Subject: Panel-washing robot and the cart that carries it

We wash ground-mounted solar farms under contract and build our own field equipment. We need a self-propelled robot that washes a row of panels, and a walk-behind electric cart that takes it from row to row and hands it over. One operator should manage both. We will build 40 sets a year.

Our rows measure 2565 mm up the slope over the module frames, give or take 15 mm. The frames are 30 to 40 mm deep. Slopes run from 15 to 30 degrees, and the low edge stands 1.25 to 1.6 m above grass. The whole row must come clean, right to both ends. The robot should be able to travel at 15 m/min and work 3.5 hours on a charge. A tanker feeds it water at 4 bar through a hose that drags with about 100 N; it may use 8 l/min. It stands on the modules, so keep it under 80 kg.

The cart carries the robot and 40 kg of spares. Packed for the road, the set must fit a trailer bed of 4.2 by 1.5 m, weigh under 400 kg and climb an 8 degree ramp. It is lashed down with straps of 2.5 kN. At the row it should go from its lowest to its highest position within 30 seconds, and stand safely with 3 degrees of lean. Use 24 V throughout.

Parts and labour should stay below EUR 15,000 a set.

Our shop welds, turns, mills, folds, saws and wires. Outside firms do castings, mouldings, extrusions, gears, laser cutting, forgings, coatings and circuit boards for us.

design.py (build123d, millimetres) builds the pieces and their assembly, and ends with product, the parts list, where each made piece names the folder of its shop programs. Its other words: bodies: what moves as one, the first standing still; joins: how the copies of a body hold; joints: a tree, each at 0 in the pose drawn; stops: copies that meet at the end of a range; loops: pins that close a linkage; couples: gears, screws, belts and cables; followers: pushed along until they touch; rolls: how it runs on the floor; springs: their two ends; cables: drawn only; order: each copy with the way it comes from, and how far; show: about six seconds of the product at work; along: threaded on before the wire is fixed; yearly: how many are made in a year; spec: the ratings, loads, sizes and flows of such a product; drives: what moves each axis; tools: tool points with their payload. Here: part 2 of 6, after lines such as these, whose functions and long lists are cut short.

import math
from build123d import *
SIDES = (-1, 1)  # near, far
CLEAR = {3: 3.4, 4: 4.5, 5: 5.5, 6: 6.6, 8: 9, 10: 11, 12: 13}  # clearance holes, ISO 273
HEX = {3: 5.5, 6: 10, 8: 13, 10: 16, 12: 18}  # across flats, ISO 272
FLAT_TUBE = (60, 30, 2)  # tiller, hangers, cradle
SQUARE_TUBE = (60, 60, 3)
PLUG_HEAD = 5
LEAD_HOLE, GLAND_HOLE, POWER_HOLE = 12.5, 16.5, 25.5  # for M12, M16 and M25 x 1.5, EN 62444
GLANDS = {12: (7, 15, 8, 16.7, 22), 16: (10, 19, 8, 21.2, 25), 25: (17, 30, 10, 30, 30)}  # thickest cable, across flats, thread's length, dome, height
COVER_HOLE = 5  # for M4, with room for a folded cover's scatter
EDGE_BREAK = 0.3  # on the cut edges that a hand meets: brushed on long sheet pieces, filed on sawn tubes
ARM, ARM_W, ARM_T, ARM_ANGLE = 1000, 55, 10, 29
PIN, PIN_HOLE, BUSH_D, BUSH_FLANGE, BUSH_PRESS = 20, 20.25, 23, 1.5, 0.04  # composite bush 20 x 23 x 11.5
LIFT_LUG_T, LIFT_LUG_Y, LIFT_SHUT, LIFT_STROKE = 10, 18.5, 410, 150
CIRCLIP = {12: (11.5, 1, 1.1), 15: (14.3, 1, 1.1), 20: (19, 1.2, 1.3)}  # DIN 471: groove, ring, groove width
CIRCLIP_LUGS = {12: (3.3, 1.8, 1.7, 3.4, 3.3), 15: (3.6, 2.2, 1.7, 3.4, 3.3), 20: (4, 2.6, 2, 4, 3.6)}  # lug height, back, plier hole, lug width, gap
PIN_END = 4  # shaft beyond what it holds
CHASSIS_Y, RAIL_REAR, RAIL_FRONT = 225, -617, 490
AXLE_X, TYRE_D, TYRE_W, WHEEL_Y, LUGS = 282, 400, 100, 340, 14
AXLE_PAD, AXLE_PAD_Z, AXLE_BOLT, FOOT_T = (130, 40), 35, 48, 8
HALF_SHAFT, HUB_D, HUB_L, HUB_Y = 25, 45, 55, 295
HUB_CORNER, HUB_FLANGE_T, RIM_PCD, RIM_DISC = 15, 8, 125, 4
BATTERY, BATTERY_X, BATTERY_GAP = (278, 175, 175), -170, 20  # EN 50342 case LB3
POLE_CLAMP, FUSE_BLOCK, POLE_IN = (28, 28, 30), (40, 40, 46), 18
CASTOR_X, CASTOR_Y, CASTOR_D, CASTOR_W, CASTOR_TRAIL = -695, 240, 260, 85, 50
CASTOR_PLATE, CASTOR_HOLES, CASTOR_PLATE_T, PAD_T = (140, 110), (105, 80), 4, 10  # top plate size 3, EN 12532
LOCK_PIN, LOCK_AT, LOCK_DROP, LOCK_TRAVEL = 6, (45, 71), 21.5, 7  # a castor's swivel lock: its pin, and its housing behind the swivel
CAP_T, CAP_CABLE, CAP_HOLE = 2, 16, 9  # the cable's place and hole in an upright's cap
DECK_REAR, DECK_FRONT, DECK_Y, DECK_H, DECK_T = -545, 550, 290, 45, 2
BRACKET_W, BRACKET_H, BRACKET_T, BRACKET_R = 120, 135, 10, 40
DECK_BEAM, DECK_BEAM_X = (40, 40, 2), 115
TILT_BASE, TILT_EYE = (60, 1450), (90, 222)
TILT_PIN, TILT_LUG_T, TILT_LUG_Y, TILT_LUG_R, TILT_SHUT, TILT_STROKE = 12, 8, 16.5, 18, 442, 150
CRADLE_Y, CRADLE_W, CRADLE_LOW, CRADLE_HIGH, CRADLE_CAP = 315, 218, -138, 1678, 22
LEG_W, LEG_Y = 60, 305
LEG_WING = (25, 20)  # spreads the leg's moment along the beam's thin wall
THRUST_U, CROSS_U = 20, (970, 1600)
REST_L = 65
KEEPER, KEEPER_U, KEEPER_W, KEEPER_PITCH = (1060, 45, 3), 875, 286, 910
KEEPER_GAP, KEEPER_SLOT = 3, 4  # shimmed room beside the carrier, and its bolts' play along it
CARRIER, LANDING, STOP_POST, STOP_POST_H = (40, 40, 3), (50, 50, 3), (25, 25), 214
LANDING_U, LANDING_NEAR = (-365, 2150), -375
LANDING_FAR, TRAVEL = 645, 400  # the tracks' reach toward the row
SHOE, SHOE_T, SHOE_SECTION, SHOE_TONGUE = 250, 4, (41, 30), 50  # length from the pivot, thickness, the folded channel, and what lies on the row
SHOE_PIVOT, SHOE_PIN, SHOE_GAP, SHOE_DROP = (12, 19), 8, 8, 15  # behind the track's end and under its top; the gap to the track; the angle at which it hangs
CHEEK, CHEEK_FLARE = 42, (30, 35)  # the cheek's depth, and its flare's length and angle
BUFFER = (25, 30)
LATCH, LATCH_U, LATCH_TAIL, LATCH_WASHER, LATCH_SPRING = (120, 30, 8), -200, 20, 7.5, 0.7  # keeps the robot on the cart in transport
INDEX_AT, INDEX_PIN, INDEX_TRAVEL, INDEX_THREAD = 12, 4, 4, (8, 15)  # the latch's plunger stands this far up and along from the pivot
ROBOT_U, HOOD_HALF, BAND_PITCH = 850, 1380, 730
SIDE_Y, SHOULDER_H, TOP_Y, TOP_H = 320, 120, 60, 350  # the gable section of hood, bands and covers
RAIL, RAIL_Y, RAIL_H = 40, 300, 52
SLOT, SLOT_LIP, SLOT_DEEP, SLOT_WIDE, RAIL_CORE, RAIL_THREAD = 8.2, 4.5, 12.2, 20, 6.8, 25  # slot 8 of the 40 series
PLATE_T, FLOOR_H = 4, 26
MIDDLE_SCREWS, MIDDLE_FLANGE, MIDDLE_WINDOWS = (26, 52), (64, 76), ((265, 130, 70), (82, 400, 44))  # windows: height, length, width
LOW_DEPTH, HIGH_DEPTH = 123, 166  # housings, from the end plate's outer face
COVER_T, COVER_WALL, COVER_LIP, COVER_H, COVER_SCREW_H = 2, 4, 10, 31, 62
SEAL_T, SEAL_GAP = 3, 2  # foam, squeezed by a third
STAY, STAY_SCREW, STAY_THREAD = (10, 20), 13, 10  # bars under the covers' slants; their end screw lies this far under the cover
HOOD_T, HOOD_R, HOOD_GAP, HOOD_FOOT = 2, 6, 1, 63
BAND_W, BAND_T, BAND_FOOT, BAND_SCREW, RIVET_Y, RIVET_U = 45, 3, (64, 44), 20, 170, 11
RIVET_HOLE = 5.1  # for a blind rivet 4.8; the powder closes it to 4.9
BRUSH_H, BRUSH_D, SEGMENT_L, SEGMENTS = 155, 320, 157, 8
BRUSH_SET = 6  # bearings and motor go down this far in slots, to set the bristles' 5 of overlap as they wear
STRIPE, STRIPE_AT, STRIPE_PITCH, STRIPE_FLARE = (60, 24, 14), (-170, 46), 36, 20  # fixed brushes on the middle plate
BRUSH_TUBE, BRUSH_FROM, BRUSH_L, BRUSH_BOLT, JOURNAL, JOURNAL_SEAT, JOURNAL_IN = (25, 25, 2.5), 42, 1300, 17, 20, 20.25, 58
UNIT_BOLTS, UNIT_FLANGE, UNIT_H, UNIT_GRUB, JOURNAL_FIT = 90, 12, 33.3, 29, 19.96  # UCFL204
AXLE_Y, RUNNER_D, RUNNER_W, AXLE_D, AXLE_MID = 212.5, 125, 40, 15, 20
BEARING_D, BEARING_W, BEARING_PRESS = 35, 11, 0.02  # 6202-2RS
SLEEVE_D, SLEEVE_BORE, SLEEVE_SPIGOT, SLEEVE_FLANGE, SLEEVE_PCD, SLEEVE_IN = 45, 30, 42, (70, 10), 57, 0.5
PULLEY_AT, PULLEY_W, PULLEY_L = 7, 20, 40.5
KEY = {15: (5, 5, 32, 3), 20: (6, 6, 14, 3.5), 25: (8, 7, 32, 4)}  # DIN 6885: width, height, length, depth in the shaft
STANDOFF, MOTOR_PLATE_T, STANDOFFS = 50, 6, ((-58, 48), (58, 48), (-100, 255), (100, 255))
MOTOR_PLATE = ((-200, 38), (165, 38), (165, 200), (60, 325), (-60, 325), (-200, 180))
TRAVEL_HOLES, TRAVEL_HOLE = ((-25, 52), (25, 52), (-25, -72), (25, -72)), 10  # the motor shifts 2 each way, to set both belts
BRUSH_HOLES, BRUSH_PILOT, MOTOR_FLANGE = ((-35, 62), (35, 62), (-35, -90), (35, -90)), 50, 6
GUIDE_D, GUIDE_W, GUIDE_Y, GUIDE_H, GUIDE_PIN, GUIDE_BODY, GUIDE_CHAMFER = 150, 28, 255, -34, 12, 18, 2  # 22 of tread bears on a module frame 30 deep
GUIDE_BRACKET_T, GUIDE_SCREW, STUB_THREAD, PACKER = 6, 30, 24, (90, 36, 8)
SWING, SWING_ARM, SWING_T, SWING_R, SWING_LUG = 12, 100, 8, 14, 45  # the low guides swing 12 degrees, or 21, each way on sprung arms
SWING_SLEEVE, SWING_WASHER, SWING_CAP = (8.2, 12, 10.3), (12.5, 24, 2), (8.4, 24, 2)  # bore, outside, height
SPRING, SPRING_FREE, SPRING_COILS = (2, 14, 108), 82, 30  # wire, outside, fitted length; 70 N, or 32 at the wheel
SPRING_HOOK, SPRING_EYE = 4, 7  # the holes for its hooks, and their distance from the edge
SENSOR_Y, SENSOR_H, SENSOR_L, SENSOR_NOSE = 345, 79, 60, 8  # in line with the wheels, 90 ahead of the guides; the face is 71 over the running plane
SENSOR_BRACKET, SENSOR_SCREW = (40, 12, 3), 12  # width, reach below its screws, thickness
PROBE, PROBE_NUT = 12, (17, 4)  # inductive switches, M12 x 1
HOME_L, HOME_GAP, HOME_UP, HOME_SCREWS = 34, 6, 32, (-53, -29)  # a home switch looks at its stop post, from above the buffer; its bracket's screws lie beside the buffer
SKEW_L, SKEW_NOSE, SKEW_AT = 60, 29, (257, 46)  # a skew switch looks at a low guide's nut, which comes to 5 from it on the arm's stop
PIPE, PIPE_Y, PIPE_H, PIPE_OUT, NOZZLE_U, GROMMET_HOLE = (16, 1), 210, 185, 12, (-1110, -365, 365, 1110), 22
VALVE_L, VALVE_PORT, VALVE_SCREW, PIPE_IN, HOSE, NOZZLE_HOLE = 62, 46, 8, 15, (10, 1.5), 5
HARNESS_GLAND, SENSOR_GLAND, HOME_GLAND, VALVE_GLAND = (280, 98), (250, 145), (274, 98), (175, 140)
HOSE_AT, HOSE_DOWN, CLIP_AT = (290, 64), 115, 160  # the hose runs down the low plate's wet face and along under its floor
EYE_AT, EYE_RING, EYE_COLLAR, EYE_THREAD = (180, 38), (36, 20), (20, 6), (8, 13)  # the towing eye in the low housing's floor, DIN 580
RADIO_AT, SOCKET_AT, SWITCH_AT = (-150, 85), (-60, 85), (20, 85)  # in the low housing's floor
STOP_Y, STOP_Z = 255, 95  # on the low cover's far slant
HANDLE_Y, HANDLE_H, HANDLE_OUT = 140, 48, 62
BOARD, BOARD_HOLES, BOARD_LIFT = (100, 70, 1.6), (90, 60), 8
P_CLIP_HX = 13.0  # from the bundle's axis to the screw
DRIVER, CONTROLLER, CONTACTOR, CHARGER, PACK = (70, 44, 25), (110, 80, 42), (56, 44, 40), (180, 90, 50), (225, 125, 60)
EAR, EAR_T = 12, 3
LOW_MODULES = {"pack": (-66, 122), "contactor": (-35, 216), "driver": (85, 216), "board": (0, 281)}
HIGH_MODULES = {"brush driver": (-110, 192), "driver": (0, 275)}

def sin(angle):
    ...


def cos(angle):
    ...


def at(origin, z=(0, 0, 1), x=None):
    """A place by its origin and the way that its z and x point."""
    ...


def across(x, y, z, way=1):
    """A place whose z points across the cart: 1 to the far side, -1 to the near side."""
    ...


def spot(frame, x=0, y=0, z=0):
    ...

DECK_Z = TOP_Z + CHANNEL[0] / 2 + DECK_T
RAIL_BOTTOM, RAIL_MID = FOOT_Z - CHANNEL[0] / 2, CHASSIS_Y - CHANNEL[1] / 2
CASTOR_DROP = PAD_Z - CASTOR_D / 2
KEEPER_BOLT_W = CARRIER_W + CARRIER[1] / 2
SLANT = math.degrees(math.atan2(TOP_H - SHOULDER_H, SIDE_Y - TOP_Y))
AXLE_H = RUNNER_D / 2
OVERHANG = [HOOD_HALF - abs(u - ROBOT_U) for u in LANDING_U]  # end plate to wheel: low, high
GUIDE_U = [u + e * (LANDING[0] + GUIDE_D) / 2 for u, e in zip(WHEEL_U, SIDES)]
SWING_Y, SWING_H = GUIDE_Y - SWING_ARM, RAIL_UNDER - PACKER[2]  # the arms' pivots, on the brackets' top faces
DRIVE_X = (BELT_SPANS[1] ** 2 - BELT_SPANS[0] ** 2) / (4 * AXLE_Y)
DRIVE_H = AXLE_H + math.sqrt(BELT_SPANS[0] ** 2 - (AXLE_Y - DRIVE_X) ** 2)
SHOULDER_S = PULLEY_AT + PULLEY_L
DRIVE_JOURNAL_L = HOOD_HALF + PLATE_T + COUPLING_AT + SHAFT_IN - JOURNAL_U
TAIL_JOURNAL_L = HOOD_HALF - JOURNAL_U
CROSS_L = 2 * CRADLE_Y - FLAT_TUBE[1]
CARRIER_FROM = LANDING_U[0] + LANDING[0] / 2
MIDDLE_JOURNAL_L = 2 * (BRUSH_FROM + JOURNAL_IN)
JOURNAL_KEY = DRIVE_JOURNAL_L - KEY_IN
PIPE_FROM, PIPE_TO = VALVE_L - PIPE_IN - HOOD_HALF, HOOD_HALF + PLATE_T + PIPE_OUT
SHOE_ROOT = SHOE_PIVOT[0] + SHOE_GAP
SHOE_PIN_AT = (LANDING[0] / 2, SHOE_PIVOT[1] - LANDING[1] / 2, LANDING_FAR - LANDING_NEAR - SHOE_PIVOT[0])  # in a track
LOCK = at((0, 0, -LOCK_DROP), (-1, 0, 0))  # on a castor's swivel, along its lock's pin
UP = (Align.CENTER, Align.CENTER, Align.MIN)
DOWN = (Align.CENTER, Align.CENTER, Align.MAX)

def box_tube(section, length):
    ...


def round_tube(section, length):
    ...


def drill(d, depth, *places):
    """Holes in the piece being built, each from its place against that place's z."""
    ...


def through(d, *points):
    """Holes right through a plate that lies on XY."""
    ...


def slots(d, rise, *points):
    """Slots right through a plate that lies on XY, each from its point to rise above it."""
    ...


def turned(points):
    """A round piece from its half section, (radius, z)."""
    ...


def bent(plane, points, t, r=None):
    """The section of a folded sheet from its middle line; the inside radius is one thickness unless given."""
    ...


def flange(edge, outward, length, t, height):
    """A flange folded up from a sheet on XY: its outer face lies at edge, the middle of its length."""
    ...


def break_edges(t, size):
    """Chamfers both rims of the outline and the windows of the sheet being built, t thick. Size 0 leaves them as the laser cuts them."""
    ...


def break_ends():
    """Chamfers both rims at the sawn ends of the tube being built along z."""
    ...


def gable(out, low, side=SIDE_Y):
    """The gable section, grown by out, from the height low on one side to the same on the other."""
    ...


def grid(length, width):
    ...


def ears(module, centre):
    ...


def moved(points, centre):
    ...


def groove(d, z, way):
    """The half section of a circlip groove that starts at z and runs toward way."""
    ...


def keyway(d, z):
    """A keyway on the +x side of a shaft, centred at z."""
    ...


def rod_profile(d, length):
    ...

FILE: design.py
def make_tilt_bracket():
    with BuildPart() as bracket:
        with BuildSketch() as outline:
            with Locations((0, -BRACKET_R)):
                Rectangle(BRACKET_W, BRACKET_H + BRACKET_R, align=(Align.CENTER, Align.MIN))
            fillet(outline.vertices().group_by(Axis.Y)[0], BRACKET_R + 10)
        extrude(amount=BRACKET_T)
        through(PIN_HOLE, (0, 0))
    return bracket.part


def make_deck_beam():
    return box_tube(DECK_BEAM, 2 * (DECK_Y - PLUG_HEAD))


def make_outrigger():
    return box_tube(FLAT_TUBE, DECK_Y - DECK_T - CHASSIS_Y)


def tilt_lug(corners):
    """A lug round an eye at the origin; its flanks run as tangents from the first and the last corner."""
    def tangent(corner, s):
        way = math.degrees(math.atan2(corner[1], corner[0])) + s * math.degrees(math.acos(TILT_LUG_R / math.hypot(*corner)))
        return TILT_LUG_R * cos(way), TILT_LUG_R * sin(way)

    with BuildPart() as lug:
        with BuildSketch():
            Circle(TILT_LUG_R)
            Polygon(tangent(corners[0], -1), *corners, tangent(corners[-1], 1), align=None)
        extrude(amount=TILT_LUG_T)
        through(TILT_PIN + 0.2, (0, 0))
    return lug.part


def make_deck_lug():
    x, z = DECK_BEAM_X - DECK_BEAM[0] / 2 - TILT_BASE[0], DECK_Z - TILT_BASE[1]
    return tilt_lug([(-24, z), (x, z), (x, z + DECK_BEAM[1] - 3)])


# Cradle

def make_cradle_lug():
    x, w = THRUST_U + SQUARE_TUBE[0] / 2 - TILT_EYE[0], CRADLE_W - TILT_EYE[1]
    return tilt_lug([(x, w + SQUARE_TUBE[1] - 5), (x, w + 2)])


def make_cradle_beam():
    return box_tube(FLAT_TUBE, CRADLE_HIGH - CRADLE_LOW)


def make_thrust_member():
    with BuildPart() as member:
        add(box_tube(SQUARE_TUBE, CROSS_L))
        drill(6, SQUARE_TUBE[2], across(0, SQUARE_TUBE[1] / 2, CROSS_L / 4))  # vent
    return member.part


def make_cross_member():
    with BuildPart() as member:
        add(box_tube(FLAT_TUBE, CROSS_L))
        drill(6, FLAT_TUBE[2], across(0, FLAT_TUBE[1] / 2, CROSS_L / 4))  # vent
    return member.part


def make_cradle_leg():
    with BuildPart() as leg:
        with BuildSketch() as outline:
            with Locations((0, -LEG_W / 2)):
                Rectangle(LEG_W, CRADLE_W + LEG_W / 2, align=(Align.CENTER, Align.MIN))
            fillet(outline.vertices().group_by(Axis.Y)[0], 18)
            wing = [(LEG_W / 2, CRADLE_W - LEG_WING[1]), (LEG_W / 2 + LEG_WING[0], CRADLE_W - 3), (LEG_W / 2 + LEG_WING[0], CRADLE_W)]
            Polygon(*wing, *[(-u, w) for u, w in reversed(wing)], align=None)
        extrude(amount=ARM_T)
        through(BUSH_D, (0, 0))
    return leg.part


def make_cradle_rest():
    return box_tube(SQUARE_TUBE, REST_L)


def make_keeper(edge=EDGE_BREAK):
    with BuildPart() as keeper:
        with BuildSketch():
            RectangleRounded(*KEEPER[:2], 4)
            with Locations(*[(s * KEEPER_PITCH / 2, KEEPER_BOLT_W - KEEPER_W) for s in SIDES]):
                SlotCenterToCenter(KEEPER_SLOT, CLEAR[8], mode=Mode.SUBTRACT)
        extrude(amount=KEEPER[2])
        break_edges(KEEPER[2], edge)
    return keeper.part


def make_carrier_tube():
    with BuildPart() as tube:
        add(box_tube(CARRIER, LANDING_U[1] - LANDING_U[0] - LANDING[0]))
        break_ends()
        drill(CLEAR[8], CARRIER[0], *[at((CARRIER[0] / 2, 0, u - CARRIER_FROM), (1, 0, 0)) for u in (LATCH_U, KEEPER_U - KEEPER_PITCH / 2, KEEPER_U + KEEPER_PITCH / 2)])
        drill(INDEX_PIN + 0.2, CARRIER[0], *[at((CARRIER[0] / 2, s * INDEX_AT, LATCH_U + INDEX_AT - CARRIER_FROM), (1, 0, 0)) for s in SIDES])  # latch open, latch shut
    return tube.part


def make_landing_track():
    with BuildPart() as track:
        add(box_tube(LANDING, LANDING_FAR - LANDING_NEAR))
        break_ends()
        drill(SHOE_PIN, LANDING[0], at(SHOE_PIN_AT, (1, 0, 0)))
    return track.part


def shoe(cheek):
    """A flap, drawn upside down, with its pivot over the origin. Its ears lie in the track, under whose top their tails stop it. The cheek finds the row's top edge"""
    (width, depth), below, t, (flare, angle) = SHOE_SECTION, SHOE_PIVOT[1], SHOE_T, CHEEK_FLARE
    x, end, bend = (width - t) / 2, SHOE - SHOE_TONGUE, 2 * t
    tail = (below - LANDING[2] - (below - bend) * cos(SHOE_DROP)) / sin(SHOE_DROP)
    ear = [(-tail, bend), (SHOE_GAP, bend), (SHOE_GAP, below - t), (SHOE_ROOT, below - t), (SHOE_ROOT, depth), (-tail, depth)]
    with BuildPart() as piece:
        extrude(bent(Plane.XZ.offset(-SHOE_ROOT), [(-x, depth), (-x, t / 2), (x, t / 2), (x, depth)], t), amount=end - SHOE_ROOT, dir=(0, 1, 0))
        with BuildSketch(Plane.YZ.offset(-x), Plane.YZ.offset(x)):
            Polygon(*ear, align=None)
        extrude(amount=t / 2, both=True)
        with BuildSketch() as tongue:
            with Locations((0, end)):
                Rectangle(width - 2 * bend, SHOE_TONGUE, align=(Align.CENTER, Align.MIN))
            fillet([corner for corner in tongue.vertices().group_by(Axis.Y)[-1] if corner.X > 0 or not cheek], 6)
        extrude(amount=t)
        if cheek:
            extrude(bent(Plane.XZ.offset(-end), [(3 * t - x, t / 2), (-x, t / 2), (-x, CHEEK), (-x - flare * sin(angle), CHEEK + flare * cos(angle))], t), amount=SHOE_TONGUE, dir=(0, 1, 0))
        drill(SHOE_PIN + 0.3, width, at((width / 2, 0, below), (1, 0, 0)))
    return piece.part


def make_low_shoe():
    return shoe(False)


def make_high_shoe():
    return shoe(True)


def make_stop_post():
    with BuildPart() as post:
        with Locations((0, 0, -LANDING[1])):
            Box(*STOP_POST, LANDING[1] + STOP_POST_H, align=UP)
        drill(6, STOP_POST[1], across(0, STOP_POST[1] / 2, RAIL_H))
    return post.part


def make_transport_latch():
    """Upright it stands behind the robot's far rail; turned flat it lies below the running plane. Its plunger locks it in both places"""
    length, width, t = LATCH
    with BuildPart() as latch:
        with BuildSketch():
            with Locations((length / 2 - LATCH_TAIL, 0)):
                RectangleRounded(length, width, 8)
            with Locations((INDEX_AT, INDEX_AT)):
                Circle(10)
        extrude(amount=t)
        through(8.2, (0, 0))
        through(INDEX_THREAD[0], (INDEX_AT, INDEX_AT))
    return latch.part


# Robot frame and hood

def rail_section():
    """The outline of the slot profile and its four corner voids."""
    a, lip, mouth, wide, floor = RAIL / 2, RAIL / 2 - SLOT_LIP, SLOT / 2, SLOT_WIDE / 2, RAIL / 2 - SLOT_DEEP
    half = [(floor, mouth + 2), (lip - 3.8, wide), (lip, wide), (lip, mouth), (a, mouth), (a, a - 2)]
    side = [(x, -y) for x, y in reversed(half)] + half
    void = [(11.7, 11.7), (18.3, 11.7), (18.3, 17.3), (17.3, 18.3), (11.7, 18.3)]
    turn = lambda points, q: [(round(x * cos(q) - y * sin(q), 3), round(x * sin(q) + y * cos(q), 3)) for x, y in points]
    return [p for q in range(0, 360, 90) for p in turn(side, q)], [turn(void, q) for q in range(0, 360, 90)]


def make_robot_rail():
    outline, voids = rail_section()
    with BuildPart() as rail:
        with BuildSketch():
            Polygon(*outline, align=None)
            for void in voids:
                Polygon(*void, align=None, mode=Mode.SUBTRACT)
            Circle(RAIL_CORE / 2, mode=Mode.SUBTRACT)
        extrude(amount=HOOD_HALF, both=True)
        drill(8, RAIL_THREAD, *[at((0, 0, e * HOOD_HALF), (0, 0, e)) for e in SIDES])
    return rail.part


def cover_screws(depth):
    return 22, depth - 25


def slant_screws(depth):
    return 22, depth - 16


def on_slant(s, z, out=0, y=RIVET_Y):
    """A place on a slant of the gable, at the rivets' line unless y is given, with its z outward."""
    normal = Vector(s * sin(SLANT), cos(SLANT), 0)
    return at(Vector(s * y, TOP_H - (y - TOP_Y) * sin(SLANT) / cos(SLANT), z) + normal * out, tuple(normal), (0, 0, 1))


def stay_holes():
    return [tuple(spot(on_slant(s, 0, -STAY_SCREW)))[:2] for s in SIDES]


def unit_slots():
    """For a flange unit's journal and bolts."""
    slots(JOURNAL + 6, -BRUSH_SET, (0, BRUSH_H))
    slots(CLEAR[10], -BRUSH_SET, (-UNIT_BOLTS / 2, BRUSH_H), (UNIT_BOLTS / 2, BRUSH_H))


def end_plate(depth, e, edge):
    """An end plate, outer face on z = 0, with its floor and side flanges; e is -1 at the low end and 1 at the high end."""
    t, reach = PLATE_T, depth - COVER_WALL - 0.5
    with BuildPart() as plate:
        with BuildSketch():
            Polygon(*gable(-SEAL_GAP, FLOOR_H + 2 * t, SIDE_Y - 2 * t + SEAL_GAP), align=None)
        extrude(amount=-t)
        with BuildPart(mode=Mode.PRIVATE) as flanges:
            flange((0, FLOOR_H, 0), (0, -1, 0), 2 * (SIDE_Y - 2 * t) - 1, t, reach + t)
            low, high = FLOOR_H + 2 * t + 0.5, SHOULDER_H - 4
            for s in SIDES:
                flange((s * SIDE_Y, (low + high) / 2, 0), (s, 0, 0), high - low, t, reach + t)
            break_edges(t, edge)
        with Locations((0, 0, -t)):
            add(flanges.part)
        through(CLEAR[8], (-RAIL_Y, RAIL_H), (RAIL_Y, RAIL_H))
        for x in (-AXLE_Y, AXLE_Y):
            through(SLEEVE_SPIGOT, (x, AXLE_H))
            through(CLEAR[5], *moved(sleeve_holes(), (x, AXLE_H)))
        unit_slots()
        through(CLEAR[6], *STANDOFFS)
        through(CLEAR[5], *stay_holes())
        through(POWER_HOLE, harness_gland(e))
        through(LEAD_HOLE, *lead_glands(e))
        drill(4, t, *[at((s * SIDE_Y, COVER_SCREW_H, z), (s, 0, 0)) for s in SIDES for z in cover_screws(depth)])
    return plate.part


def sleeve_holes():
    return grid(SLEEVE_PCD * cos(45), SLEEVE_PCD * sin(45))


def harness_gland(e):
    return e * HARNESS_GLAND[0], HARNESS_GLAND[1]


def lead_glands(e):
    """For an end's two edge sensors and its home switch."""
    return [(-SENSOR_GLAND[0], SENSOR_GLAND[1]), SENSOR_GLAND, (-e * HOME_GLAND[0], HOME_GLAND[1])]


def in_floor(point):
    return across(point[0], FLOOR_H, point[1], -1)


def make_low_plate(edge=EDGE_BREAK):
    with BuildPart() as plate:
        add(end_plate(LOW_DEPTH, -1, edge))
        through(CLEAR[4], *[(PIPE_Y, PIPE_H + s * VALVE_SCREW) for s in SIDES])
        through(LEAD_HOLE, VALVE_GLAND)
        through(PROBE + 0.2, *[(s * SKEW_AT[0], SKEW_AT[1]) for s in SIDES])
        drill(CLEAR[8], PLATE_T, in_floor(EYE_AT))
        drill(GLAND_HOLE, PLATE_T, *[in_floor(point) for point in (RADIO_AT, SOCKET_AT, SWITCH_AT)])
        drill(5, PLATE_T, in_floor((CLIP_AT, HOSE_AT[1] + P_CLIP_HX)))
    return plate.part


def make_high_plate(edge=EDGE_BREAK):
    with BuildPart() as plate:
        add(end_plate(HIGH_DEPTH, 1, edge))
        through(GROMMET_HOLE, (-PIPE_Y, PIPE_H))
        drill(CLEAR[12], PLATE_T, *[in_floor((s * GUIDE_Y, GUIDE_U[1] - HOOD_HALF - PLATE_T)) for s in SIDES])
    return plate.part


def stripe_holes():
    return [(s * STRIPE_PITCH / 2, 0) for s in SIDES]


def make_middle_plate():
    t, y, low = PLATE_T, RAIL_Y - RAIL / 2, RAIL_H - RAIL / 2
    with BuildPart() as plate:
        with BuildSketch():
            Polygon(*gable(-5, low, y - 2 * t + 5), align=None)
            for h, length, width in MIDDLE_WINDOWS:
                with Locations((0, h)):
                    SlotOverall(length, width, mode=Mode.SUBTRACT)
        extrude(amount=t)
        for s in SIDES:
            flange((s * y, low + MIDDLE_FLANGE[1] / 2, 0), (s, 0, 0), MIDDLE_FLANGE[1], t, MIDDLE_FLANGE[0])
        unit_slots()
        through(CLEAR[6], *moved(stripe_holes(), STRIPE_AT))
        through(GROMMET_HOLE, (-PIPE_Y, PIPE_H))
        drill(CLEAR[6], t, *[at((s * y, RAIL_H, z), (s, 0, 0)) for s in SIDES for z in MIDDLE_SCREWS])
    return plate.part


def motor_plate():
    with BuildPart() as plate:
        with BuildSketch() as outline:
            Polygon(*MOTOR_PLATE, align=None)
            fillet(outline.vertices(), 8)
        extrude(amount=MOTOR_PLATE_T)
        through(CLEAR[6], *STANDOFFS)
        through(36, (DRIVE_X, DRIVE_H))
        through(6, *moved(TRAVEL_HOLES, (DRIVE_X, DRIVE_H)))
    return plate.part


def make_low_motor_plate():
    with BuildPart() as plate:
        add(motor_plate())
        through(4, *[hole for name, size in (("pack", PACK), ("contactor", CONTACTOR), ("driver", DRIVER)) for hole in ears(size, LOW_MODULES[name])])
        through(3, *moved(grid(*BOARD_HOLES), LOW_MODULES["board"]))
    return plate.part


def make_high_motor_plate():
    with BuildPart() as plate:
        add(motor_plate())
        slots(BRUSH_PILOT + 0.3, -BRUSH_SET, (0, BRUSH_H))
        through(6, *moved(BRUSH_HOLES, (0, BRUSH_H)))
        through(4, *[hole for centre in HIGH_MODULES.values() for hole in ears(DRIVER, centre)])
    return plate.part


def cover(depth, edge):
    with BuildPart() as wrap:
        extrude(bent(Plane.XY.offset(-PLATE_T - COVER_LIP), gable(COVER_T / 2, COVER_H), COVER_T, 3), amount=depth + PLATE_T + COVER_LIP, dir=(0, 0, 1))
        drill(COVER_HOLE, COVER_T, *[at((s * (SIDE_Y + COVER_T), COVER_SCREW_H, z), (s, 0, 0)) for s in SIDES for z in cover_screws(depth)])
        drill(COVER_HOLE, COVER_T, *[on_slant(s, z, COVER_T) for s in SIDES for z in slant_screws(depth)])
        break_edges(COVER_T, edge)
    return wrap.part


def make_low_cover(edge=EDGE_BREAK):
    with BuildPart() as wrap:
        add(cover(LOW_DEPTH, edge))
        drill(22.3, COVER_T, on_slant(-1, STOP_Z, COVER_T, STOP_Y))  # IEC 60947-5-1 panel hole
    return wrap.part


def make_high_cover(edge=EDGE_BREAK):
    return cover(HIGH_DEPTH, edge)


def make_cover_wall(edge=EDGE_BREAK):
    with BuildPart() as wall:
        with BuildSketch() as outline:
            Polygon(*gable(0, COVER_H), align=None)
            fillet(outline.vertices(), 3.2)
        extrude(amount=COVER_WALL)
        through(CLEAR[8], (-HANDLE_Y, HANDLE_H), (HANDLE_Y, HANDLE_H))
        break_edges(COVER_WALL, edge)
    return wall.part


def stay(depth):
    """It stands on an end plate and takes two of the cover's screws."""
    with BuildPart() as bar:
        Box(*STAY, depth - COVER_WALL - 2, align=(Align.CENTER, Align.MAX, Align.MIN))
        drill(5, STAY_THREAD, at((0, -STAY_SCREW, 0), (0, 0, -1)))
        drill(4, STAY_THREAD, *[across(0, 0, z) for z in slant_screws(depth)])
    return bar.part


def make_short_stay():
    return stay(LOW_DEPTH)


def make_long_stay():
    return stay(HIGH_DEPTH)


def make_hood_band(edge=EDGE_BREAK):
    t, (foot, foot_h), low = BAND_T, BAND_FOOT, RAIL_H - RAIL / 2 + 2
    with BuildPart() as band:
        extrude(bent(Plane.XY, gable(t / 2, low), t), amount=BAND_W / 2, both=True)
        with Locations(*[(s * (SIDE_Y + t / 2), low + foot_h / 2, 0) for s in SIDES]):
            Box(t, foot_h, foot)
        drill(CLEAR[6], t, *[at((s * (SIDE_Y + t), RAIL_H, e * BAND_SCREW), (s, 0, 0)) for s in SIDES for e in SIDES])
        drill(RIVET_HOLE, t, *[on_slant(s, e * RIVET_U, t) for s in SIDES for e in SIDES])
        break_edges(t, edge)
    return band.part


def hood(length, rivets):
    """A clear hood section; its lower edges stand in the rails' top slots, against the outer lips."""
    with BuildPart() as sheet:
        extrude(bent(Plane.XY, gable(-HOOD_T / 2, HOOD_FOOT, RAIL_Y + SLOT / 2 - 0.3), HOOD_T, HOOD_R), amount=length / 2 - HOOD_GAP, both=True)
        drill(5.5, HOOD_T, *[on_slant(s, e * (length / 2 - RIVET_U)) for s in SIDES for e in rivets])
    return sheet.part


def make_inner_hood():
    return hood(BAND_PITCH, SIDES)


def make_outer_hood():
    return hood(HOOD_HALF - BAND_PITCH, (-1,))


# Robot running gear, brush shaft and spray pipe

def sleeve_end(overhang):
    return -(PLATE_T + overhang - RUNNER_W / 2 - 2)


def sleeve_profile(overhang):
    end, top, r, seat, bore = sleeve_end(overhang), -SLEEVE_IN, SLEEVE_D / 2, (BEARING_D - BEARING_PRESS) / 2, SLEEVE_BORE / 2
    spigot, rim, under = SLEEVE_SPIGOT / 2 - 0.05, SLEEVE_FLANGE[0] / 2, -PLATE_T - SLEEVE_FLANGE[1]
    outside = [(r - 1, end), (r, end + 1), (r, under), (rim - 0.5, under), (rim, under + 0.5), (rim, -PLATE_T - 0.5), (rim - 0.5, -PLATE_T), (spigot, -PLATE_T), (spigot, top - 0.5), (spigot - 0.5, top)]
    inside = [(seat + 0.5, top), (seat, top - 0.5), (seat, top - BEARING_W), (bore, top - BEARING_W), (bore, end + BEARING_W), (seat, end + BEARING_W), (seat, end + 0.5), (seat + 0.5, end)]
    return outside + inside


def sleeve(overhang):
    with BuildPart() as housing:
        add(turned(sleeve_profile(overhang)))
        through(5, *sleeve_holes())
    return housing.part


def make_long_sleeve():
    return sleeve(OVERHANG[0])


def make_short_sleeve():
    return sleeve(OVERHANG[1])


def axle_profile(overhang):
    r, mid, clip = AXLE_D / 2, AXLE_MID / 2, -(PLATE_T + overhang + RUNNER_W / 2) - 0.1
    low, high, first, last = sleeve_end(overhang) + BEARING_W, -SLEEVE_IN - BEARING_W, clip - PIN_END, SHOULDER_S + 0.1 + 2.3
    return [(0, first), (r - 0.5, first), (r, first + 0.5), *reversed(groove(AXLE_D, clip, -1)), (r, low), (mid, low), (mid, high), (r, high),
            *groove(AXLE_D, SHOULDER_S + 0.1, 1), (r, last + 0.5), (r - 0.5, last + 1), (0, last + 1)]


def axle_keys(overhang):
    return -PLATE_T - overhang, PULLEY_AT + PULLEY_L / 2


def axle(overhang):
    with BuildPart() as shaft:
        add(turned(axle_profile(overhang)))
        for z in axle_keys(overhang):
            keyway(AXLE_D, z)
    return shaft.part


def make_long_axle():
    return axle(OVERHANG[0])


def make_short_axle():
    return axle(OVERHANG[1])


def guide_stub_profile():
    r, body, clip, top = GUIDE_PIN / 2, GUIDE_BODY / 2, GUIDE_H - 0.2, FLOOR_H + STUB_THREAD
    return [(0, clip - PIN_END), (r - 0.5, clip - PIN_END), (r, clip - PIN_END + 0.5), *reversed(groove(GUIDE_PIN, clip, -1)), (r, GUIDE_H + GUIDE_W + 0.2), (body, GUIDE_H + GUIDE_W + 0.2),
            (body, FLOOR_H), (r - 1.3, FLOOR_H), (r - 1.3, FLOOR_H + 3), (r, FLOOR_H + 3), (r, top - 1.2), (r - 1.2, top), (0, top)]


def make_guide_stub():
    with BuildPart() as stub:
        add(turned(guide_stub_profile()))
        drill(5, 2 * GUIDE_BODY, across(0, GUIDE_BODY, GUIDE_H + GUIDE_W + 12))  # a bar in it holds the stub while its nut is tightened
    return stub.part


def guide_screws():
    return [(e * GUIDE_SCREW, RAIL_Y - SWING_Y) for e in SIDES]


def make_guide_bracket():
    """The origin is the swing arm's pivot, with x up the slope and y toward the rail; the slot's ends stop the arm"""
    (length, width, _), rail, half = PACKER, RAIL_Y - SWING_Y, SWING_LUG - SPRING[1] / 2 - 1
    side = [(SWING_R, -SWING_R), (SWING_R, 40), (half, SWING_ARM - 20), (half, rail - width / 2), (length / 2, rail - width / 2 + 8), (length / 2, rail + width / 2)]
    with BuildPart() as bracket:
        with BuildSketch() as outline:
            Polygon(*side, *[(-x, y) for x, y in reversed(side)], align=None)
            fillet(outline.vertices(), 6)
            SlotArc(CenterArc((0, 0), SWING_ARM, 90.3 - SWING, 2 * SWING - 0.6, mode=Mode.PRIVATE), GUIDE_BODY + 1, mode=Mode.SUBTRACT)
        extrude(amount=GUIDE_BRACKET_T / 2, both=True)
        through(8.2, (0, 0))
        through(CLEAR[6], *guide_screws())
    return bracket.part


def make_guide_packer():
    """Between rail and bracket; its ear takes the spring's fixed hook"""
    length, width, t = PACKER
    ear = SPRING_EYE + SPRING[2] + SPRING_EYE
    with BuildPart() as packer:
        with BuildSketch():
            with Locations((0, RAIL_Y - SWING_Y)):
                RectangleRounded(length, width, 6)
            with Locations((-SWING_LUG, ear - SPRING_EYE)):
                RectangleRounded(2 * SPRING_EYE + 2, width, 4, align=(Align.CENTER, Align.MIN))
        extrude(amount=t / 2, both=True)
        through(SPRING_HOOK, (-SWING_LUG, ear))
        through(CLEAR[6], *guide_screws())
    return packer.part


def make_swing_arm():
    """A bell crank: the spring pulls its lug toward the rail, and so its wheel up against the row's low edge"""
    with BuildPart() as arm:
        with BuildSketch():
            with Locations((0, SWING_ARM / 2)):
                SlotCenterToCenter(SWING_ARM, 2 * SWING_R, rotation=90)
            with Locations((-SWING_LUG / 2, 0)):
                SlotCenterToCenter(SWING_LUG, 2 * SPRING_EYE)
        extrude(amount=SWING_T / 2, both=True)
        through(SWING_SLEEVE[1] + 0.2, (0, 0))
        through(CLEAR[12], (0, SWING_ARM))
        through(SPRING_HOOK, (-SWING_LUG, 0))
    return arm.part


def make_guide_spring():
    return round_tube((SPRING[1], SPRING[0]), SPRING[2])


def make_sensor_bracket():
    """An angle on a rail's outer face; the origin lies over the slot, y points up and z outward."""
    (width, below, t), top, out = SENSOR_BRACKET, SENSOR_H - RAIL_H, SENSOR_Y - SIDE_Y
    with BuildPart() as bracket:
        extrude(bent(Plane.YZ, [(-below, t / 2), (top - t / 2, t / 2), (top - t / 2, out + 16)], t), amount=width / 2, both=True)
        fillet(bracket.edges().filter_by(Axis.Z).group_by(Axis.Y)[0] + bracket.edges().filter_by(Axis.Y).group_by(Axis.Z)[-1], 6)
        drill(18.3, t, across(0, top, out))
        through(CLEAR[6], (-SENSOR_SCREW, 0), (SENSOR_SCREW, 0))
    return bracket.part


def make_home_bracket():
    """On the near rail's outer face; it reaches over the buffer, whose axis is the origin."""
    rim, clear, back = SENSOR_BRACKET[1], BUFFER[0] / 2 + 6, HOME_SCREWS[0] - 10
    with BuildPart() as bracket:
        with BuildSketch() as outline:
            Polygon((back, -rim), (-clear, -rim), (-clear, clear), (rim, clear), (rim, HOME_UP + rim), (-clear, HOME_UP + rim), (back, rim), align=None)
            fillet(outline.vertices(), 5)
        extrude(amount=SENSOR_BRACKET[2])
        through(PROBE + 0.2, (0, HOME_UP))
        through(CLEAR[6], *[(x, 0) for x in HOME_SCREWS])
    return bracket.part


def cross_holes(*heights):
    drill(6.1, 40, *[across(0, 20, z) for z in heights])


def make_brush_tube():
    with BuildPart() as tube:
        add(box_tube(BRUSH_TUBE, BRUSH_L))
        cross_holes(BRUSH_BOLT, BRUSH_L - BRUSH_BOLT)
        drill(JOURNAL_SEAT, JOURNAL_IN + 8, (0, 0, BRUSH_L), at((0, 0, 0), (0, 0, -1)))
    return tube.part


def journal(length, *holes):
    with BuildPart() as shaft:
        add(turned(rod_profile(JOURNAL_FIT, length)))
        cross_holes(*holes)
    return shaft.part


def make_middle_journal():
    return journal(MIDDLE_JOURNAL_L, JOURNAL_IN - BRUSH_BOLT, MIDDLE_JOURNAL_L - JOURNAL_IN + BRUSH_BOLT)


def make_tail_journal():
    return journal(TAIL_JOURNAL_L, JOURNAL_IN - BRUSH_BOLT)


def make_drive_journal():
    with BuildPart() as shaft:
        add(journal(DRIVE_JOURNAL_L, JOURNAL_IN - BRUSH_BOLT))
        keyway(JOURNAL, JOURNAL_KEY)
    return shaft.part

def make_spray_pipe():
    with BuildPart() as pipe:
        with Locations((0, 0, PIPE_FROM)):
            add(round_tube(PIPE, PIPE_TO - PIPE_FROM))
        drill(NOZZLE_HOLE, PIPE[1] + 1, *[across(0, -PIPE[0] / 2, u, -1) for u in NOZZLE_U])
    return pipe.part


def make_pipe_cap():
    """Welded on, so that no fitting lies in the high housing"""
    with BuildPart() as cap:
        Cylinder(PIPE[0] / 2, CAP_T, align=UP)
    return cap.part


def make_control_board():
    """The bare board; it is lacquered against damp once its parts are on"""
    with BuildPart() as board:
        with BuildSketch():
            Rectangle(*BOARD[:2])
        extrude(amount=BOARD[2])
        through(3.2, *grid(*BOARD_HOLES))
    return board.part


# Bought: fasteners and small parts

def hexagon(across_flats, start, height):
    with BuildSketch(Plane.XY.offset(start)) as outline:
        RegularPolygon(across_flats / 2, 6, major_radius=False)
    return extrude(outline.sketch, amount=height, mode=Mode.PRIVATE)


def shank(d, length):
    return [(d / 2, 0), (d / 2, 0.6 - length), (d / 2 - 0.6, -length), (0, -length)]


def make_cap_screw(d, length):
    head, key = {3: (5.5, 2.5), 4: (7, 3), 5: (8.5, 4), 6: (10, 5), 8: (13, 6), 10: (16, 8)}[d]
    with BuildPart() as screw:
        add(turned([(0, d), (head / 2 - d / 10, d), (head / 2, d * 0.9), (head / 2, 0), *shank(d, length)]))
        add(hexagon(key, d * 0.45, d), mode=Mode.SUBTRACT)
    return screw.part


def make_button_screw(d, length):
    head, key, high = {4: 7.6, 5: 9.5, 6: 10.5, 8: 14}[d], {4: 2.5, 5: 3, 6: 4, 8: 5}[d], 0.55 * d
    with BuildPart() as screw:
        add(turned([(0, high), (head * 0.22, high), (head * 0.45, high * 0.42), (head / 2, high * 0.15), (head / 2, 0), *shank(d, length)]))
        add(hexagon(key, high * 0.35, d), mode=Mode.SUBTRACT)
    return screw.part


def make_hex_bolt(d, length):
    with BuildPart() as bolt:
        add(turned([(0, 0), *shank(d, length)]))
        add(hexagon(HEX[d], 0, {8: 5.3, 10: 6.4, 12: 7.5}[d]))
    return bolt.part


def make_set_screw(d, length):
    with BuildPart() as screw:
        add(turned([(0, 0), *shank(d, length)]))
        add(hexagon(d / 2, -2, 2), mode=Mode.SUBTRACT)
    return screw.part


def make_lock_nut(d):
    body, high = {6: (5.2, 7), 8: (6.8, 9.2), 10: (8.4, 11.4), 12: (10.8, 14.4)}[d]
    with BuildPart() as nut:
        add(hexagon(HEX[d], 0, body))
        Cylinder(HEX[d] * 0.47, high, align=UP)
        through(d, (0, 0))
    return nut.part


def make_thin_nut(d, across_flats, high):
    with BuildPart() as nut:
        add(hexagon(across_flats, 0, high))
        through(d, (0, 0))
    return nut.part


def make_ring(bore, d, high):
    return round_tube((d, (d - bore) / 2), high)


def make_circlip(d):
    (root, t, _), (lug, back, hole, wide, gap) = CIRCLIP[d], CIRCLIP_LUGS[d]
    inner, aside = root / 2, (gap + wide) / 2
    with BuildPart() as clip:
        with BuildSketch() as flat:
            with Locations((0, 0.2 * back)):
                Circle(inner + 0.8 * back)
            with Locations((-aside, -0.6 * inner), (aside, -0.6 * inner)):
                Rectangle(wide, inner + lug, align=(Align.CENTER, Align.MAX))
            Circle(inner + lug, mode=Mode.INTERSECT)
            Circle(inner, mode=Mode.SUBTRACT)
            Rectangle(gap, inner + 2 * lug, align=(Align.CENTER, Align.MAX), mode=Mode.SUBTRACT)
            fillet(flat.vertices(), 0.15 * back)
            down = math.sqrt((inner + lug - hole) ** 2 - aside**2)
            with Locations((-aside, -down), (aside, -down)):
                Circle(hole / 2, mode=Mode.SUBTRACT)
        extrude(amount=t)
    return clip.part


def make_key(d):
    width, height, length, _ = KEY[d]
    with BuildPart() as key:
        with BuildSketch():
            SlotOverall(length, width)
        extrude(amount=height)
        chamfer(key.faces().sort_by(Axis.Z)[0].edges() + key.faces().sort_by(Axis.Z)[-1].edges(), 0.3)
    return key.part


def make_bush():
    bore, r = PIN / 2 + 0.04, (BUSH_D + BUSH_PRESS) / 2
    return turned([(bore, -ARM_T), (r - 0.2, -ARM_T), (r, 0.6 - ARM_T), (r, 0), (15, 0), (15, BUSH_FLANGE), (bore, BUSH_FLANGE)])


def make_plug(section, head=PLUG_HEAD):
    w, h, wall = section
    with BuildPart() as plug:
        with BuildSketch():
            RectangleRounded(w, h, 1.5 * wall)
        extrude(amount=head)
        chamfer(plug.edges().group_by(Axis.Z)[-1], 1.5)
        with Locations((0, 0, -15)):
            add(box_tube((w - 2 * wall + 0.08, h - 2 * wall + 0.08, 1.6), 15))
    return plug.part


def make_grommet(hole, bore, panel):
    lip = hole / 2 + 2.5
    return turned([(bore / 2, 2), (lip - 1, 2), (lip, 0), (hole / 2, 0), (hole / 2, -panel), (hole / 2 + 1.5, -panel), (hole / 2, -panel - 2), (bore / 2, -panel - 2)])


def make_gland(d):
    bore, flats, screw, dome, high = GLANDS[d]
    neck = 0.4 * flats
    with BuildPart() as gland:
        add(turned([(0, 0), (neck, 0), (neck, 5.5), (dome / 2, 5.5), (dome / 2, high - 6), (neck, high), (0, high)]))
        Cylinder(d / 2, screw, align=DOWN)
        add(hexagon(flats, 0, 3.5))
        drill(bore, high + screw, (0, 0, high))
    return gland.part


def make_spring_pin():
    with BuildPart() as pin:
        Cylinder(SHOE_PIN / 2, LANDING[0])
        chamfer(pin.edges().filter_by(GeomType.CIRCLE), 0.75)
        Cylinder(SHOE_PIN / 2 - 1.5, LANDING[0], mode=Mode.SUBTRACT)
        Box(1, SHOE_PIN, LANDING[0], align=(Align.CENTER, Align.MAX, Align.CENTER), mode=Mode.SUBTRACT)
    return pin.part


def make_towing_eye():
    (outer, inner), (collar, high) = EYE_RING, EYE_COLLAR
    with BuildPart() as bolt:
        add(turned([(0, high), (collar / 8, high), (collar / 2, high / 2), (collar / 2, 0), *shank(*EYE_THREAD)]))
        with Locations(across(0, 0, outer / 2 + 0.1)):
            Torus((outer + inner) / 4, (outer - inner) / 4)
    return bolt.part


def make_slot_nut():
    with BuildPart() as nut:
        with BuildSketch(Plane.YZ.offset(-8)):
            Polygon((-3.9, 1.2), (-3.9, 0), (-6.75, 0), (-6.75, -4), (-4.35, -6.4), (4.35, -6.4), (6.75, -4), (6.75, 0), (3.9, 0), (3.9, 1.2), align=None)
        extrude(amount=22)
        with Locations((11.65, 0, -5.95)):
            Sphere(1.75)  # sprung ball
        through(6, (0, 0))
    return nut.part


def make_rivet():
    d, back, bore = 4.8, -BAND_T - HOOD_T, 1.475
    with BuildPart() as body:
        with BuildSketch(Plane.XZ):
            with BuildLine():
                Polyline((5.05, 0.7), (5.05, 0), (d / 2, 0), (d / 2, back))
                Spline((d / 2, back), (3.5, back - 0.4 * d), (0.54 * d, back - d), tangents=((1, 0), (-0.2, -1)))
                Polyline((0.54 * d, back - d), (bore, back - d), (bore, 2))
                ThreePointArc((bore, 2), (3.232, 1.636), (5.05, 0.7))
            make_face()
        revolve(axis=Axis.Z)
    return body.part


def make_rivet_mandrel():
    d, tail = 4.8, -BAND_T - HOOD_T - 4.8
    with BuildPart() as mandrel:
        with Locations((0, 0, tail)):
            Cylinder(1.475, 0.6 - tail, align=UP)
            Cylinder(0.46 * d, 0.4 * d, align=DOWN)
        fillet(mandrel.edges().group_by(Axis.Z)[0], 0.25 * d)
    return mandrel.part


def make_standoff():
    with BuildPart() as standoff:
        add(hexagon(HEX[6], 0, STANDOFF))
        drill(6, 15, (0, 0, STANDOFF), at((0, 0, 0), (0, 0, -1)))
    return standoff.part


def make_board_standoff():
    with BuildPart() as standoff:
        add(hexagon(HEX[3], 0, BOARD_LIFT))
        Cylinder(1.5, 5, align=DOWN)
        drill(3, BOARD_LIFT - 1.5, (0, 0, BOARD_LIFT))
    return standoff.part


def make_cover_seal():
    """A foam strip on an end plate's top edge, at its free thickness; it is doubled to fill the corners over the side flanges, and the lower corners drain."""
    inner, outer = gable(-SEAL_GAP, SHOULDER_H - 4, SIDE_Y - 2 * PLATE_T + SEAL_GAP), gable(SEAL_T - SEAL_GAP, SHOULDER_H - 4)
    with BuildPart() as seal:
        with BuildSketch():
            Polygon(*outer, *reversed(inner), align=None)
        extrude(amount=-PLATE_T)
    return seal.part


def make_buffer():
    d, high = BUFFER
    return turned([(0, high), (d / 2 - 2, high), (d / 2, high - 2), (d / 2, 0), *shank(6, 18)])


def make_plunger_body():
    d, length = INDEX_THREAD
    with BuildPart() as body:
        add(turned([(0, 0), *shank(d, length)]))
        add(hexagon(10, 0, 5))
        through(INDEX_PIN + 0.06, (0, 0))
    return body.part


def make_plunger_pin():
    """Let in; its spring lies in the body"""
    r, tip = INDEX_PIN / 2, -INDEX_THREAD[1] - INDEX_TRAVEL
    return turned([(0, tip), (r - 0.3, tip), (r, tip + 0.3), (r, 5), (5.5, 5), (5.5, 9), (9, 15), (9, 18), (6, 21), (0, 22)])


# Bought: wheels and drives of the cart

def tyre_section(d, width, bead, wall):
    """The hollow section of a tyre, on XZ."""
    tall = (d - bead) / 2
    with BuildSketch() as section:
        with Locations((d / 2 - tall / 2, 0)):
            RectangleRounded(tall, width, 0.44 * min(tall, width))
        with Locations((bead / 2 + 10, 0)):
            Rectangle(20, 0.64 * width)
        with Locations((d / 2 - tall / 2 + wall / 2, 0)):
            RectangleRounded(tall - 3 * wall, width - 2 * wall, 0.44 * min(tall, width) - wall, mode=Mode.SUBTRACT)
        with Locations((bead / 2, 0)):
            Rectangle(40, 0.4 * width, mode=Mode.SUBTRACT)
        with Locations(*[(bead / 2, s * 0.82 * width) for s in SIDES]):
            Rectangle(30, width, mode=Mode.SUBTRACT)
    return Plane.XZ * section.sketch


def rim_section(bead, width, hub, disc):
    r, z = bead / 2, 0.32 * width
    half = [(hub, disc / 2), (r - 8, disc / 2), (r - 3, 8), (r - 3, z), (r + 2, z + 6), (r + 14, z + 6), (r + 14, z), (r, z)]
    return half + [(a, -b) for a, b in reversed(half)]


def make_drive_tyre():
    lug_h, r, lean = 14, TYRE_D / 2, 35
    side = [(r - lug_h - 3, 1), (r, 1), (r - 1, 20), (r - 8, TYRE_W / 2), (r - 48, TYRE_W / 2 + 1), (r - 48, TYRE_W / 2 - 5), (r - 32, 38), (r - 22, 26), (r - lug_h - 3, 14)]
    with BuildPart() as lug:
        with BuildSketch(Plane((0, -11, 0), (1, 0, 0), (0, -cos(lean), sin(lean)))):
            Polygon(*[(x, z / cos(lean)) for x, z in side], align=None)
        extrude(amount=22, dir=(0, 1, 0))
    with BuildPart() as tyre:
        revolve(tyre_section(TYRE_D - 2 * lug_h, TYRE_W - 4, 202, 7), axis=Axis.Z)
        for half, start in ((lug.part, 0), (lug.part.mirror(Plane.XY), 180 / LUGS)):
            with PolarLocations(0, LUGS, start):
                add(Pos(0, -12, 0) * half)
    return tyre.part


def make_drive_rim():
    with BuildPart() as rim:
        add(turned(rim_section(202, TYRE_W - 4, HUB_D / 2 + 0.25, RIM_DISC)))
        with PolarLocations(RIM_PCD / 2, 4):
            Cylinder(CLEAR[12] / 2, 20, mode=Mode.SUBTRACT)
        with Locations(Rot(0, 0, 45) * Pos(90, 0, 0)):
            Cylinder(4, 28, align=UP)  # valve
    return rim.part


def make_transaxle():
    with BuildPart() as axle_case:
        with Locations(across(0, 0, 0)):
            Cylinder(25, 2 * HUB_Y - 20)
        with BuildSketch(Plane.XZ.offset(-20)):
            Circle(78)
            with Locations((-58, 17)):
                SlotCenterToCenter(122, 124, rotation=-16.5)
        extrude(amount=-85)  # gears and differential
        with Locations(across(-117, 20, 35, -1)):
            Cylinder(55, 170, align=UP)  # motor
            Cylinder(50, 215, align=UP)  # brake
        with Locations(*[(0, s * RAIL_MID, AXLE_PAD_Z) for s in SIDES]):
            Box(*AXLE_PAD, 12, align=DOWN)
            Box(50, AXLE_PAD[1], AXLE_PAD_Z, align=DOWN)
        drill(CLEAR[10], 12, *[(a * AXLE_BOLT, s * RAIL_MID, AXLE_PAD_Z) for a in SIDES for s in SIDES])
        drill(30.1, 160, *[across(0, s * (HUB_Y - 10), 0, s) for s in SIDES])
    return axle_case.part


def make_half_shaft():
    with BuildPart() as shaft:
        add(turned([(0, -169), (15, -169), (15, 0), (HALF_SHAFT / 2, 0), (HALF_SHAFT / 2, HUB_L - 2), (HALF_SHAFT / 2 - 1, HUB_L - 1), (0, HUB_L - 1)]))
        keyway(HALF_SHAFT, HUB_L / 2 - 2)
        drill(10, 22, (0, 0, HUB_L - 1))
    return shaft.part


def make_castor_plate():
    with BuildPart() as plate:
        with BuildSketch():
            RectangleRounded(*CASTOR_PLATE, 10)
        extrude(amount=-CASTOR_PLATE_T)
        Cylinder(42, 16, align=DOWN)
        Cylinder(12, 30, align=DOWN)  # king pin
        through(CLEAR[10], *grid(*CASTOR_HOLES))
        with Locations((-LOCK_AT[0], 0, 0)):
            Box(LOCK_AT[1] - LOCK_AT[0], 20, LOCK_DROP + 5.5, align=(Align.MAX, Align.CENTER, Align.MAX))  # the swivel lock's housing
        drill(LOCK_PIN + 0.1, LOCK_AT[1] - LOCK_AT[0], LOCK * Pos(0, 0, LOCK_AT[1]))
        drill(LOCK_PIN + 2.1, LOCK_TRAVEL + 3, LOCK * Pos(0, 0, LOCK_AT[1] - 5))
    return plate.part


def make_castor_lock():
    """Drawn back, in its rest position. Let in, it holds the castor straight, so that the parked cart can't swing about its drive axle"""
    r, tip, collar, knob = LOCK_PIN / 2, LOCK_AT[0] + 0.5, LOCK_AT[1] - 5, LOCK_AT[1] + LOCK_TRAVEL
    return turned([(0, tip), (r - 0.5, tip), (r, tip + 0.5), (r, collar - 3), (r + 1, collar - 3), (r + 1, collar), (r, collar), (r, knob + 1), (6, knob + 1), (10, knob + 9), (10, knob + 13), (7, knob + 16), (0, knob + 16)])


def make_castor_fork():
    leg, t = CASTOR_W / 2 + 9, 4
    with BuildPart() as fork:
        with Locations((0, 0, -16.1)):
            Cylinder(44, 14, align=DOWN)  # ball race
        with BuildSketch(Plane.XZ):
            Polygon((-30, -28), (-CASTOR_TRAIL - 21, 5 - CASTOR_DROP), (-CASTOR_TRAIL + 21, -7 - CASTOR_DROP), (30, -28), align=None)
            with Locations((-CASTOR_TRAIL, -CASTOR_DROP)):
                Circle(22)
        extrude(amount=leg + t, both=True)
        with Locations((0, 0, -34)):
            Box(200, 2 * leg, 250, align=DOWN, mode=Mode.SUBTRACT)
        drill(24.1, 14.1, (0, 0, -16))
        drill(LOCK_PIN + 0.3, 8, *[Rot(0, 0, 90 * k) * LOCK * Pos(0, 0, LOCK_AT[0]) for k in range(4)])
        with Locations(across(-CASTOR_TRAIL, 0, -CASTOR_DROP)):
            Cylinder(10, 2 * leg)  # axle bolt
            add(hexagon(19, -leg - t - 8, 8))
            add(hexagon(19, leg + t, 8))
    return fork.part


def make_castor_rim():
    with BuildPart() as rim:
        add(turned(rim_section(100, CASTOR_W, 12, RIM_DISC)))
        Cylinder(24, 75)
        Cylinder(13, CASTOR_W + 17.6)  # bearings and spacers
        with PolarLocations(36, 4, 45):
            Cylinder(6, 16)
        drill(20.1, 120, (0, 0, 60))
    return rim.part


def make_castor_tyre():
    with BuildPart() as tyre:
        revolve(tyre_section(CASTOR_D, CASTOR_W, 100, 7), axis=Axis.Z)
        for z, r in ((-21, 123.5), (-8, 127.5), (8, 127.5), (21, 123.5)):
            add(turned([(r, z - 1.5), (135, z - 1.5), (135, z + 1.5), (r, z + 1.5)]), mode=Mode.SUBTRACT)
    return tyre.part


def eye(z, r, width, pin):
    """An actuator's eye, about y."""
    with Locations(across(0, 0, z)):
        Cylinder(r, width)
        Cylinder(pin / 2 + 0.1, 4 * width, mode=Mode.SUBTRACT)


def barrel_bore(rod, floor, stroke, mouth):
    """The room of a rod and of its piston, 20 long, at the two ends of whose stroke it stops."""
    add(turned([(0, floor), (rod / 2 + 6.1, floor), (rod / 2 + 6.1, floor + 20 + stroke), (rod / 2 + 0.1, floor + 20 + stroke), (rod / 2 + 0.1, mouth), (0, mouth)]), mode=Mode.SUBTRACT)


def actuator_rod(rod, floor, shut, eye_r, eye_w, pin):
    with BuildPart() as ram:
        add(turned([(0, floor), (rod / 2 + 6, floor), (rod / 2 + 6, floor + 20), (rod / 2, floor + 20), (rod / 2, shut), (0, shut)]))
        eye(shut, eye_r, eye_w, pin)
    return ram.part


def make_lift_barrel():
    width = 2 * LIFT_LUG_Y - 1
    with BuildPart() as barrel:
        with BuildSketch(Plane.XY.offset(34)):
            with Locations((0, 8)):
                RectangleRounded(84, 206, 22)
        extrude(amount=78)  # pump and valve block
        with BuildSketch(Plane.XY.offset(112)):
            RectangleRounded(66, 60, 14)
        extrude(amount=238)
        with Locations((0, 71, 112)):
            Cylinder(38, 205, align=UP)  # motor
        with Locations(across(0, 100, 190)):
            Cylinder(9, 11, align=UP)  # cable entry
        with Locations((0, -62, 112)):
            Cylinder(30, 180, align=UP)  # tank
        with Locations(*[across(x, -95, z, -1) for x in (-14, 14) for z in (52, 94)]):
            Cylinder(5, 6)
        Box(36, width, 36, align=UP)
        eye(0, 18, width, PIN)
        barrel_bore(28, 120, LIFT_STROKE, 351)
    return barrel.part


def make_lift_rod():
    return actuator_rod(28, 120, LIFT_SHUT, 20, 2 * LIFT_LUG_Y - 1, PIN)


def make_tilt_barrel():
    with BuildPart() as barrel:
        with BuildSketch(Plane.XY.offset(90)):
            RectangleRounded(52, 48, 14)
        extrude(amount=325)
        with Locations(*[(x, y, 170) for x in (-8, 8) for y in (-24, 24)]):
            Box(3, 3, 230, align=UP, mode=Mode.SUBTRACT)  # switch grooves
        barrel_bore(28, 180, TILT_STROKE, 416)
    return barrel.part


def make_tilt_motor():
    width = 2 * TILT_LUG_Y - 1
    with BuildPart() as motor:
        with BuildSketch(Plane.XY.offset(34)):
            with Locations((7, -32)):
                SlotCenterToCenter(66, 72, rotation=-77)
        extrude(amount=56)  # gear case
        fillet(motor.edges().group_by(Axis.Z)[0], 22)
        with BuildSketch(Plane.XY.offset(78)):
            with Locations((7, -32)):
                SlotCenterToCenter(66, 80, rotation=-77)
                SlotCenterToCenter(66, 69, rotation=-77, mode=Mode.SUBTRACT)
        extrude(amount=1.5, mode=Mode.SUBTRACT)  # seam to its lid
        with Locations((14, -64, 90)):
            Cylinder(36, 80, align=UP)
        fillet(motor.edges().group_by(Axis.Z)[-1], 6)
        Box(30, width, 44, align=UP)
        eye(0, 15, width, TILT_PIN)
    return motor.part


def make_tilt_rod():
    return actuator_rod(28, 180, TILT_SHUT, 15, 2 * TILT_LUG_Y - 1, TILT_PIN)


# Bought: electrics and controls

def make_battery():
    length, width, height = BATTERY
    with BuildPart() as battery:
        with BuildSketch():
            RectangleRounded(length, width, 8)
        extrude(amount=height)
        with Locations(*[(s * (length / 2 - 22), width / 2 - 22, height) for s in SIDES]):
            Box(46, 46, 22, align=DOWN, mode=Mode.SUBTRACT)
            Cylinder(9, 22, align=DOWN)  # poles
    return battery.part


def make_pole_clamp(size):
    """A pole clamp in its insulating cover."""
    with BuildPart() as clamp:
        with BuildSketch():
            RectangleRounded(*size[:2], 4)
        extrude(amount=size[2])
        drill(18, POLE_IN, at((0, 0, 0), (0, 0, -1)))
    return clamp.part


def make_module(size, fins=0):
    length, width, height = size
    with BuildPart() as module:
        with BuildSketch():
            RectangleRounded(length + 2 * EAR, min(width, 40), 4)
        extrude(amount=EAR_T)
        with BuildSketch():
            RectangleRounded(length, width, 4)
        extrude(amount=height)
        if fins:
            with Locations((0, 0, height)):
                with GridLocations(length / (fins + 1), 0, fins, 1):
                    Box(3, width, 6, align=DOWN, mode=Mode.SUBTRACT)
        through(CLEAR[4], *ears(size, (0, 0)))
    return module.part
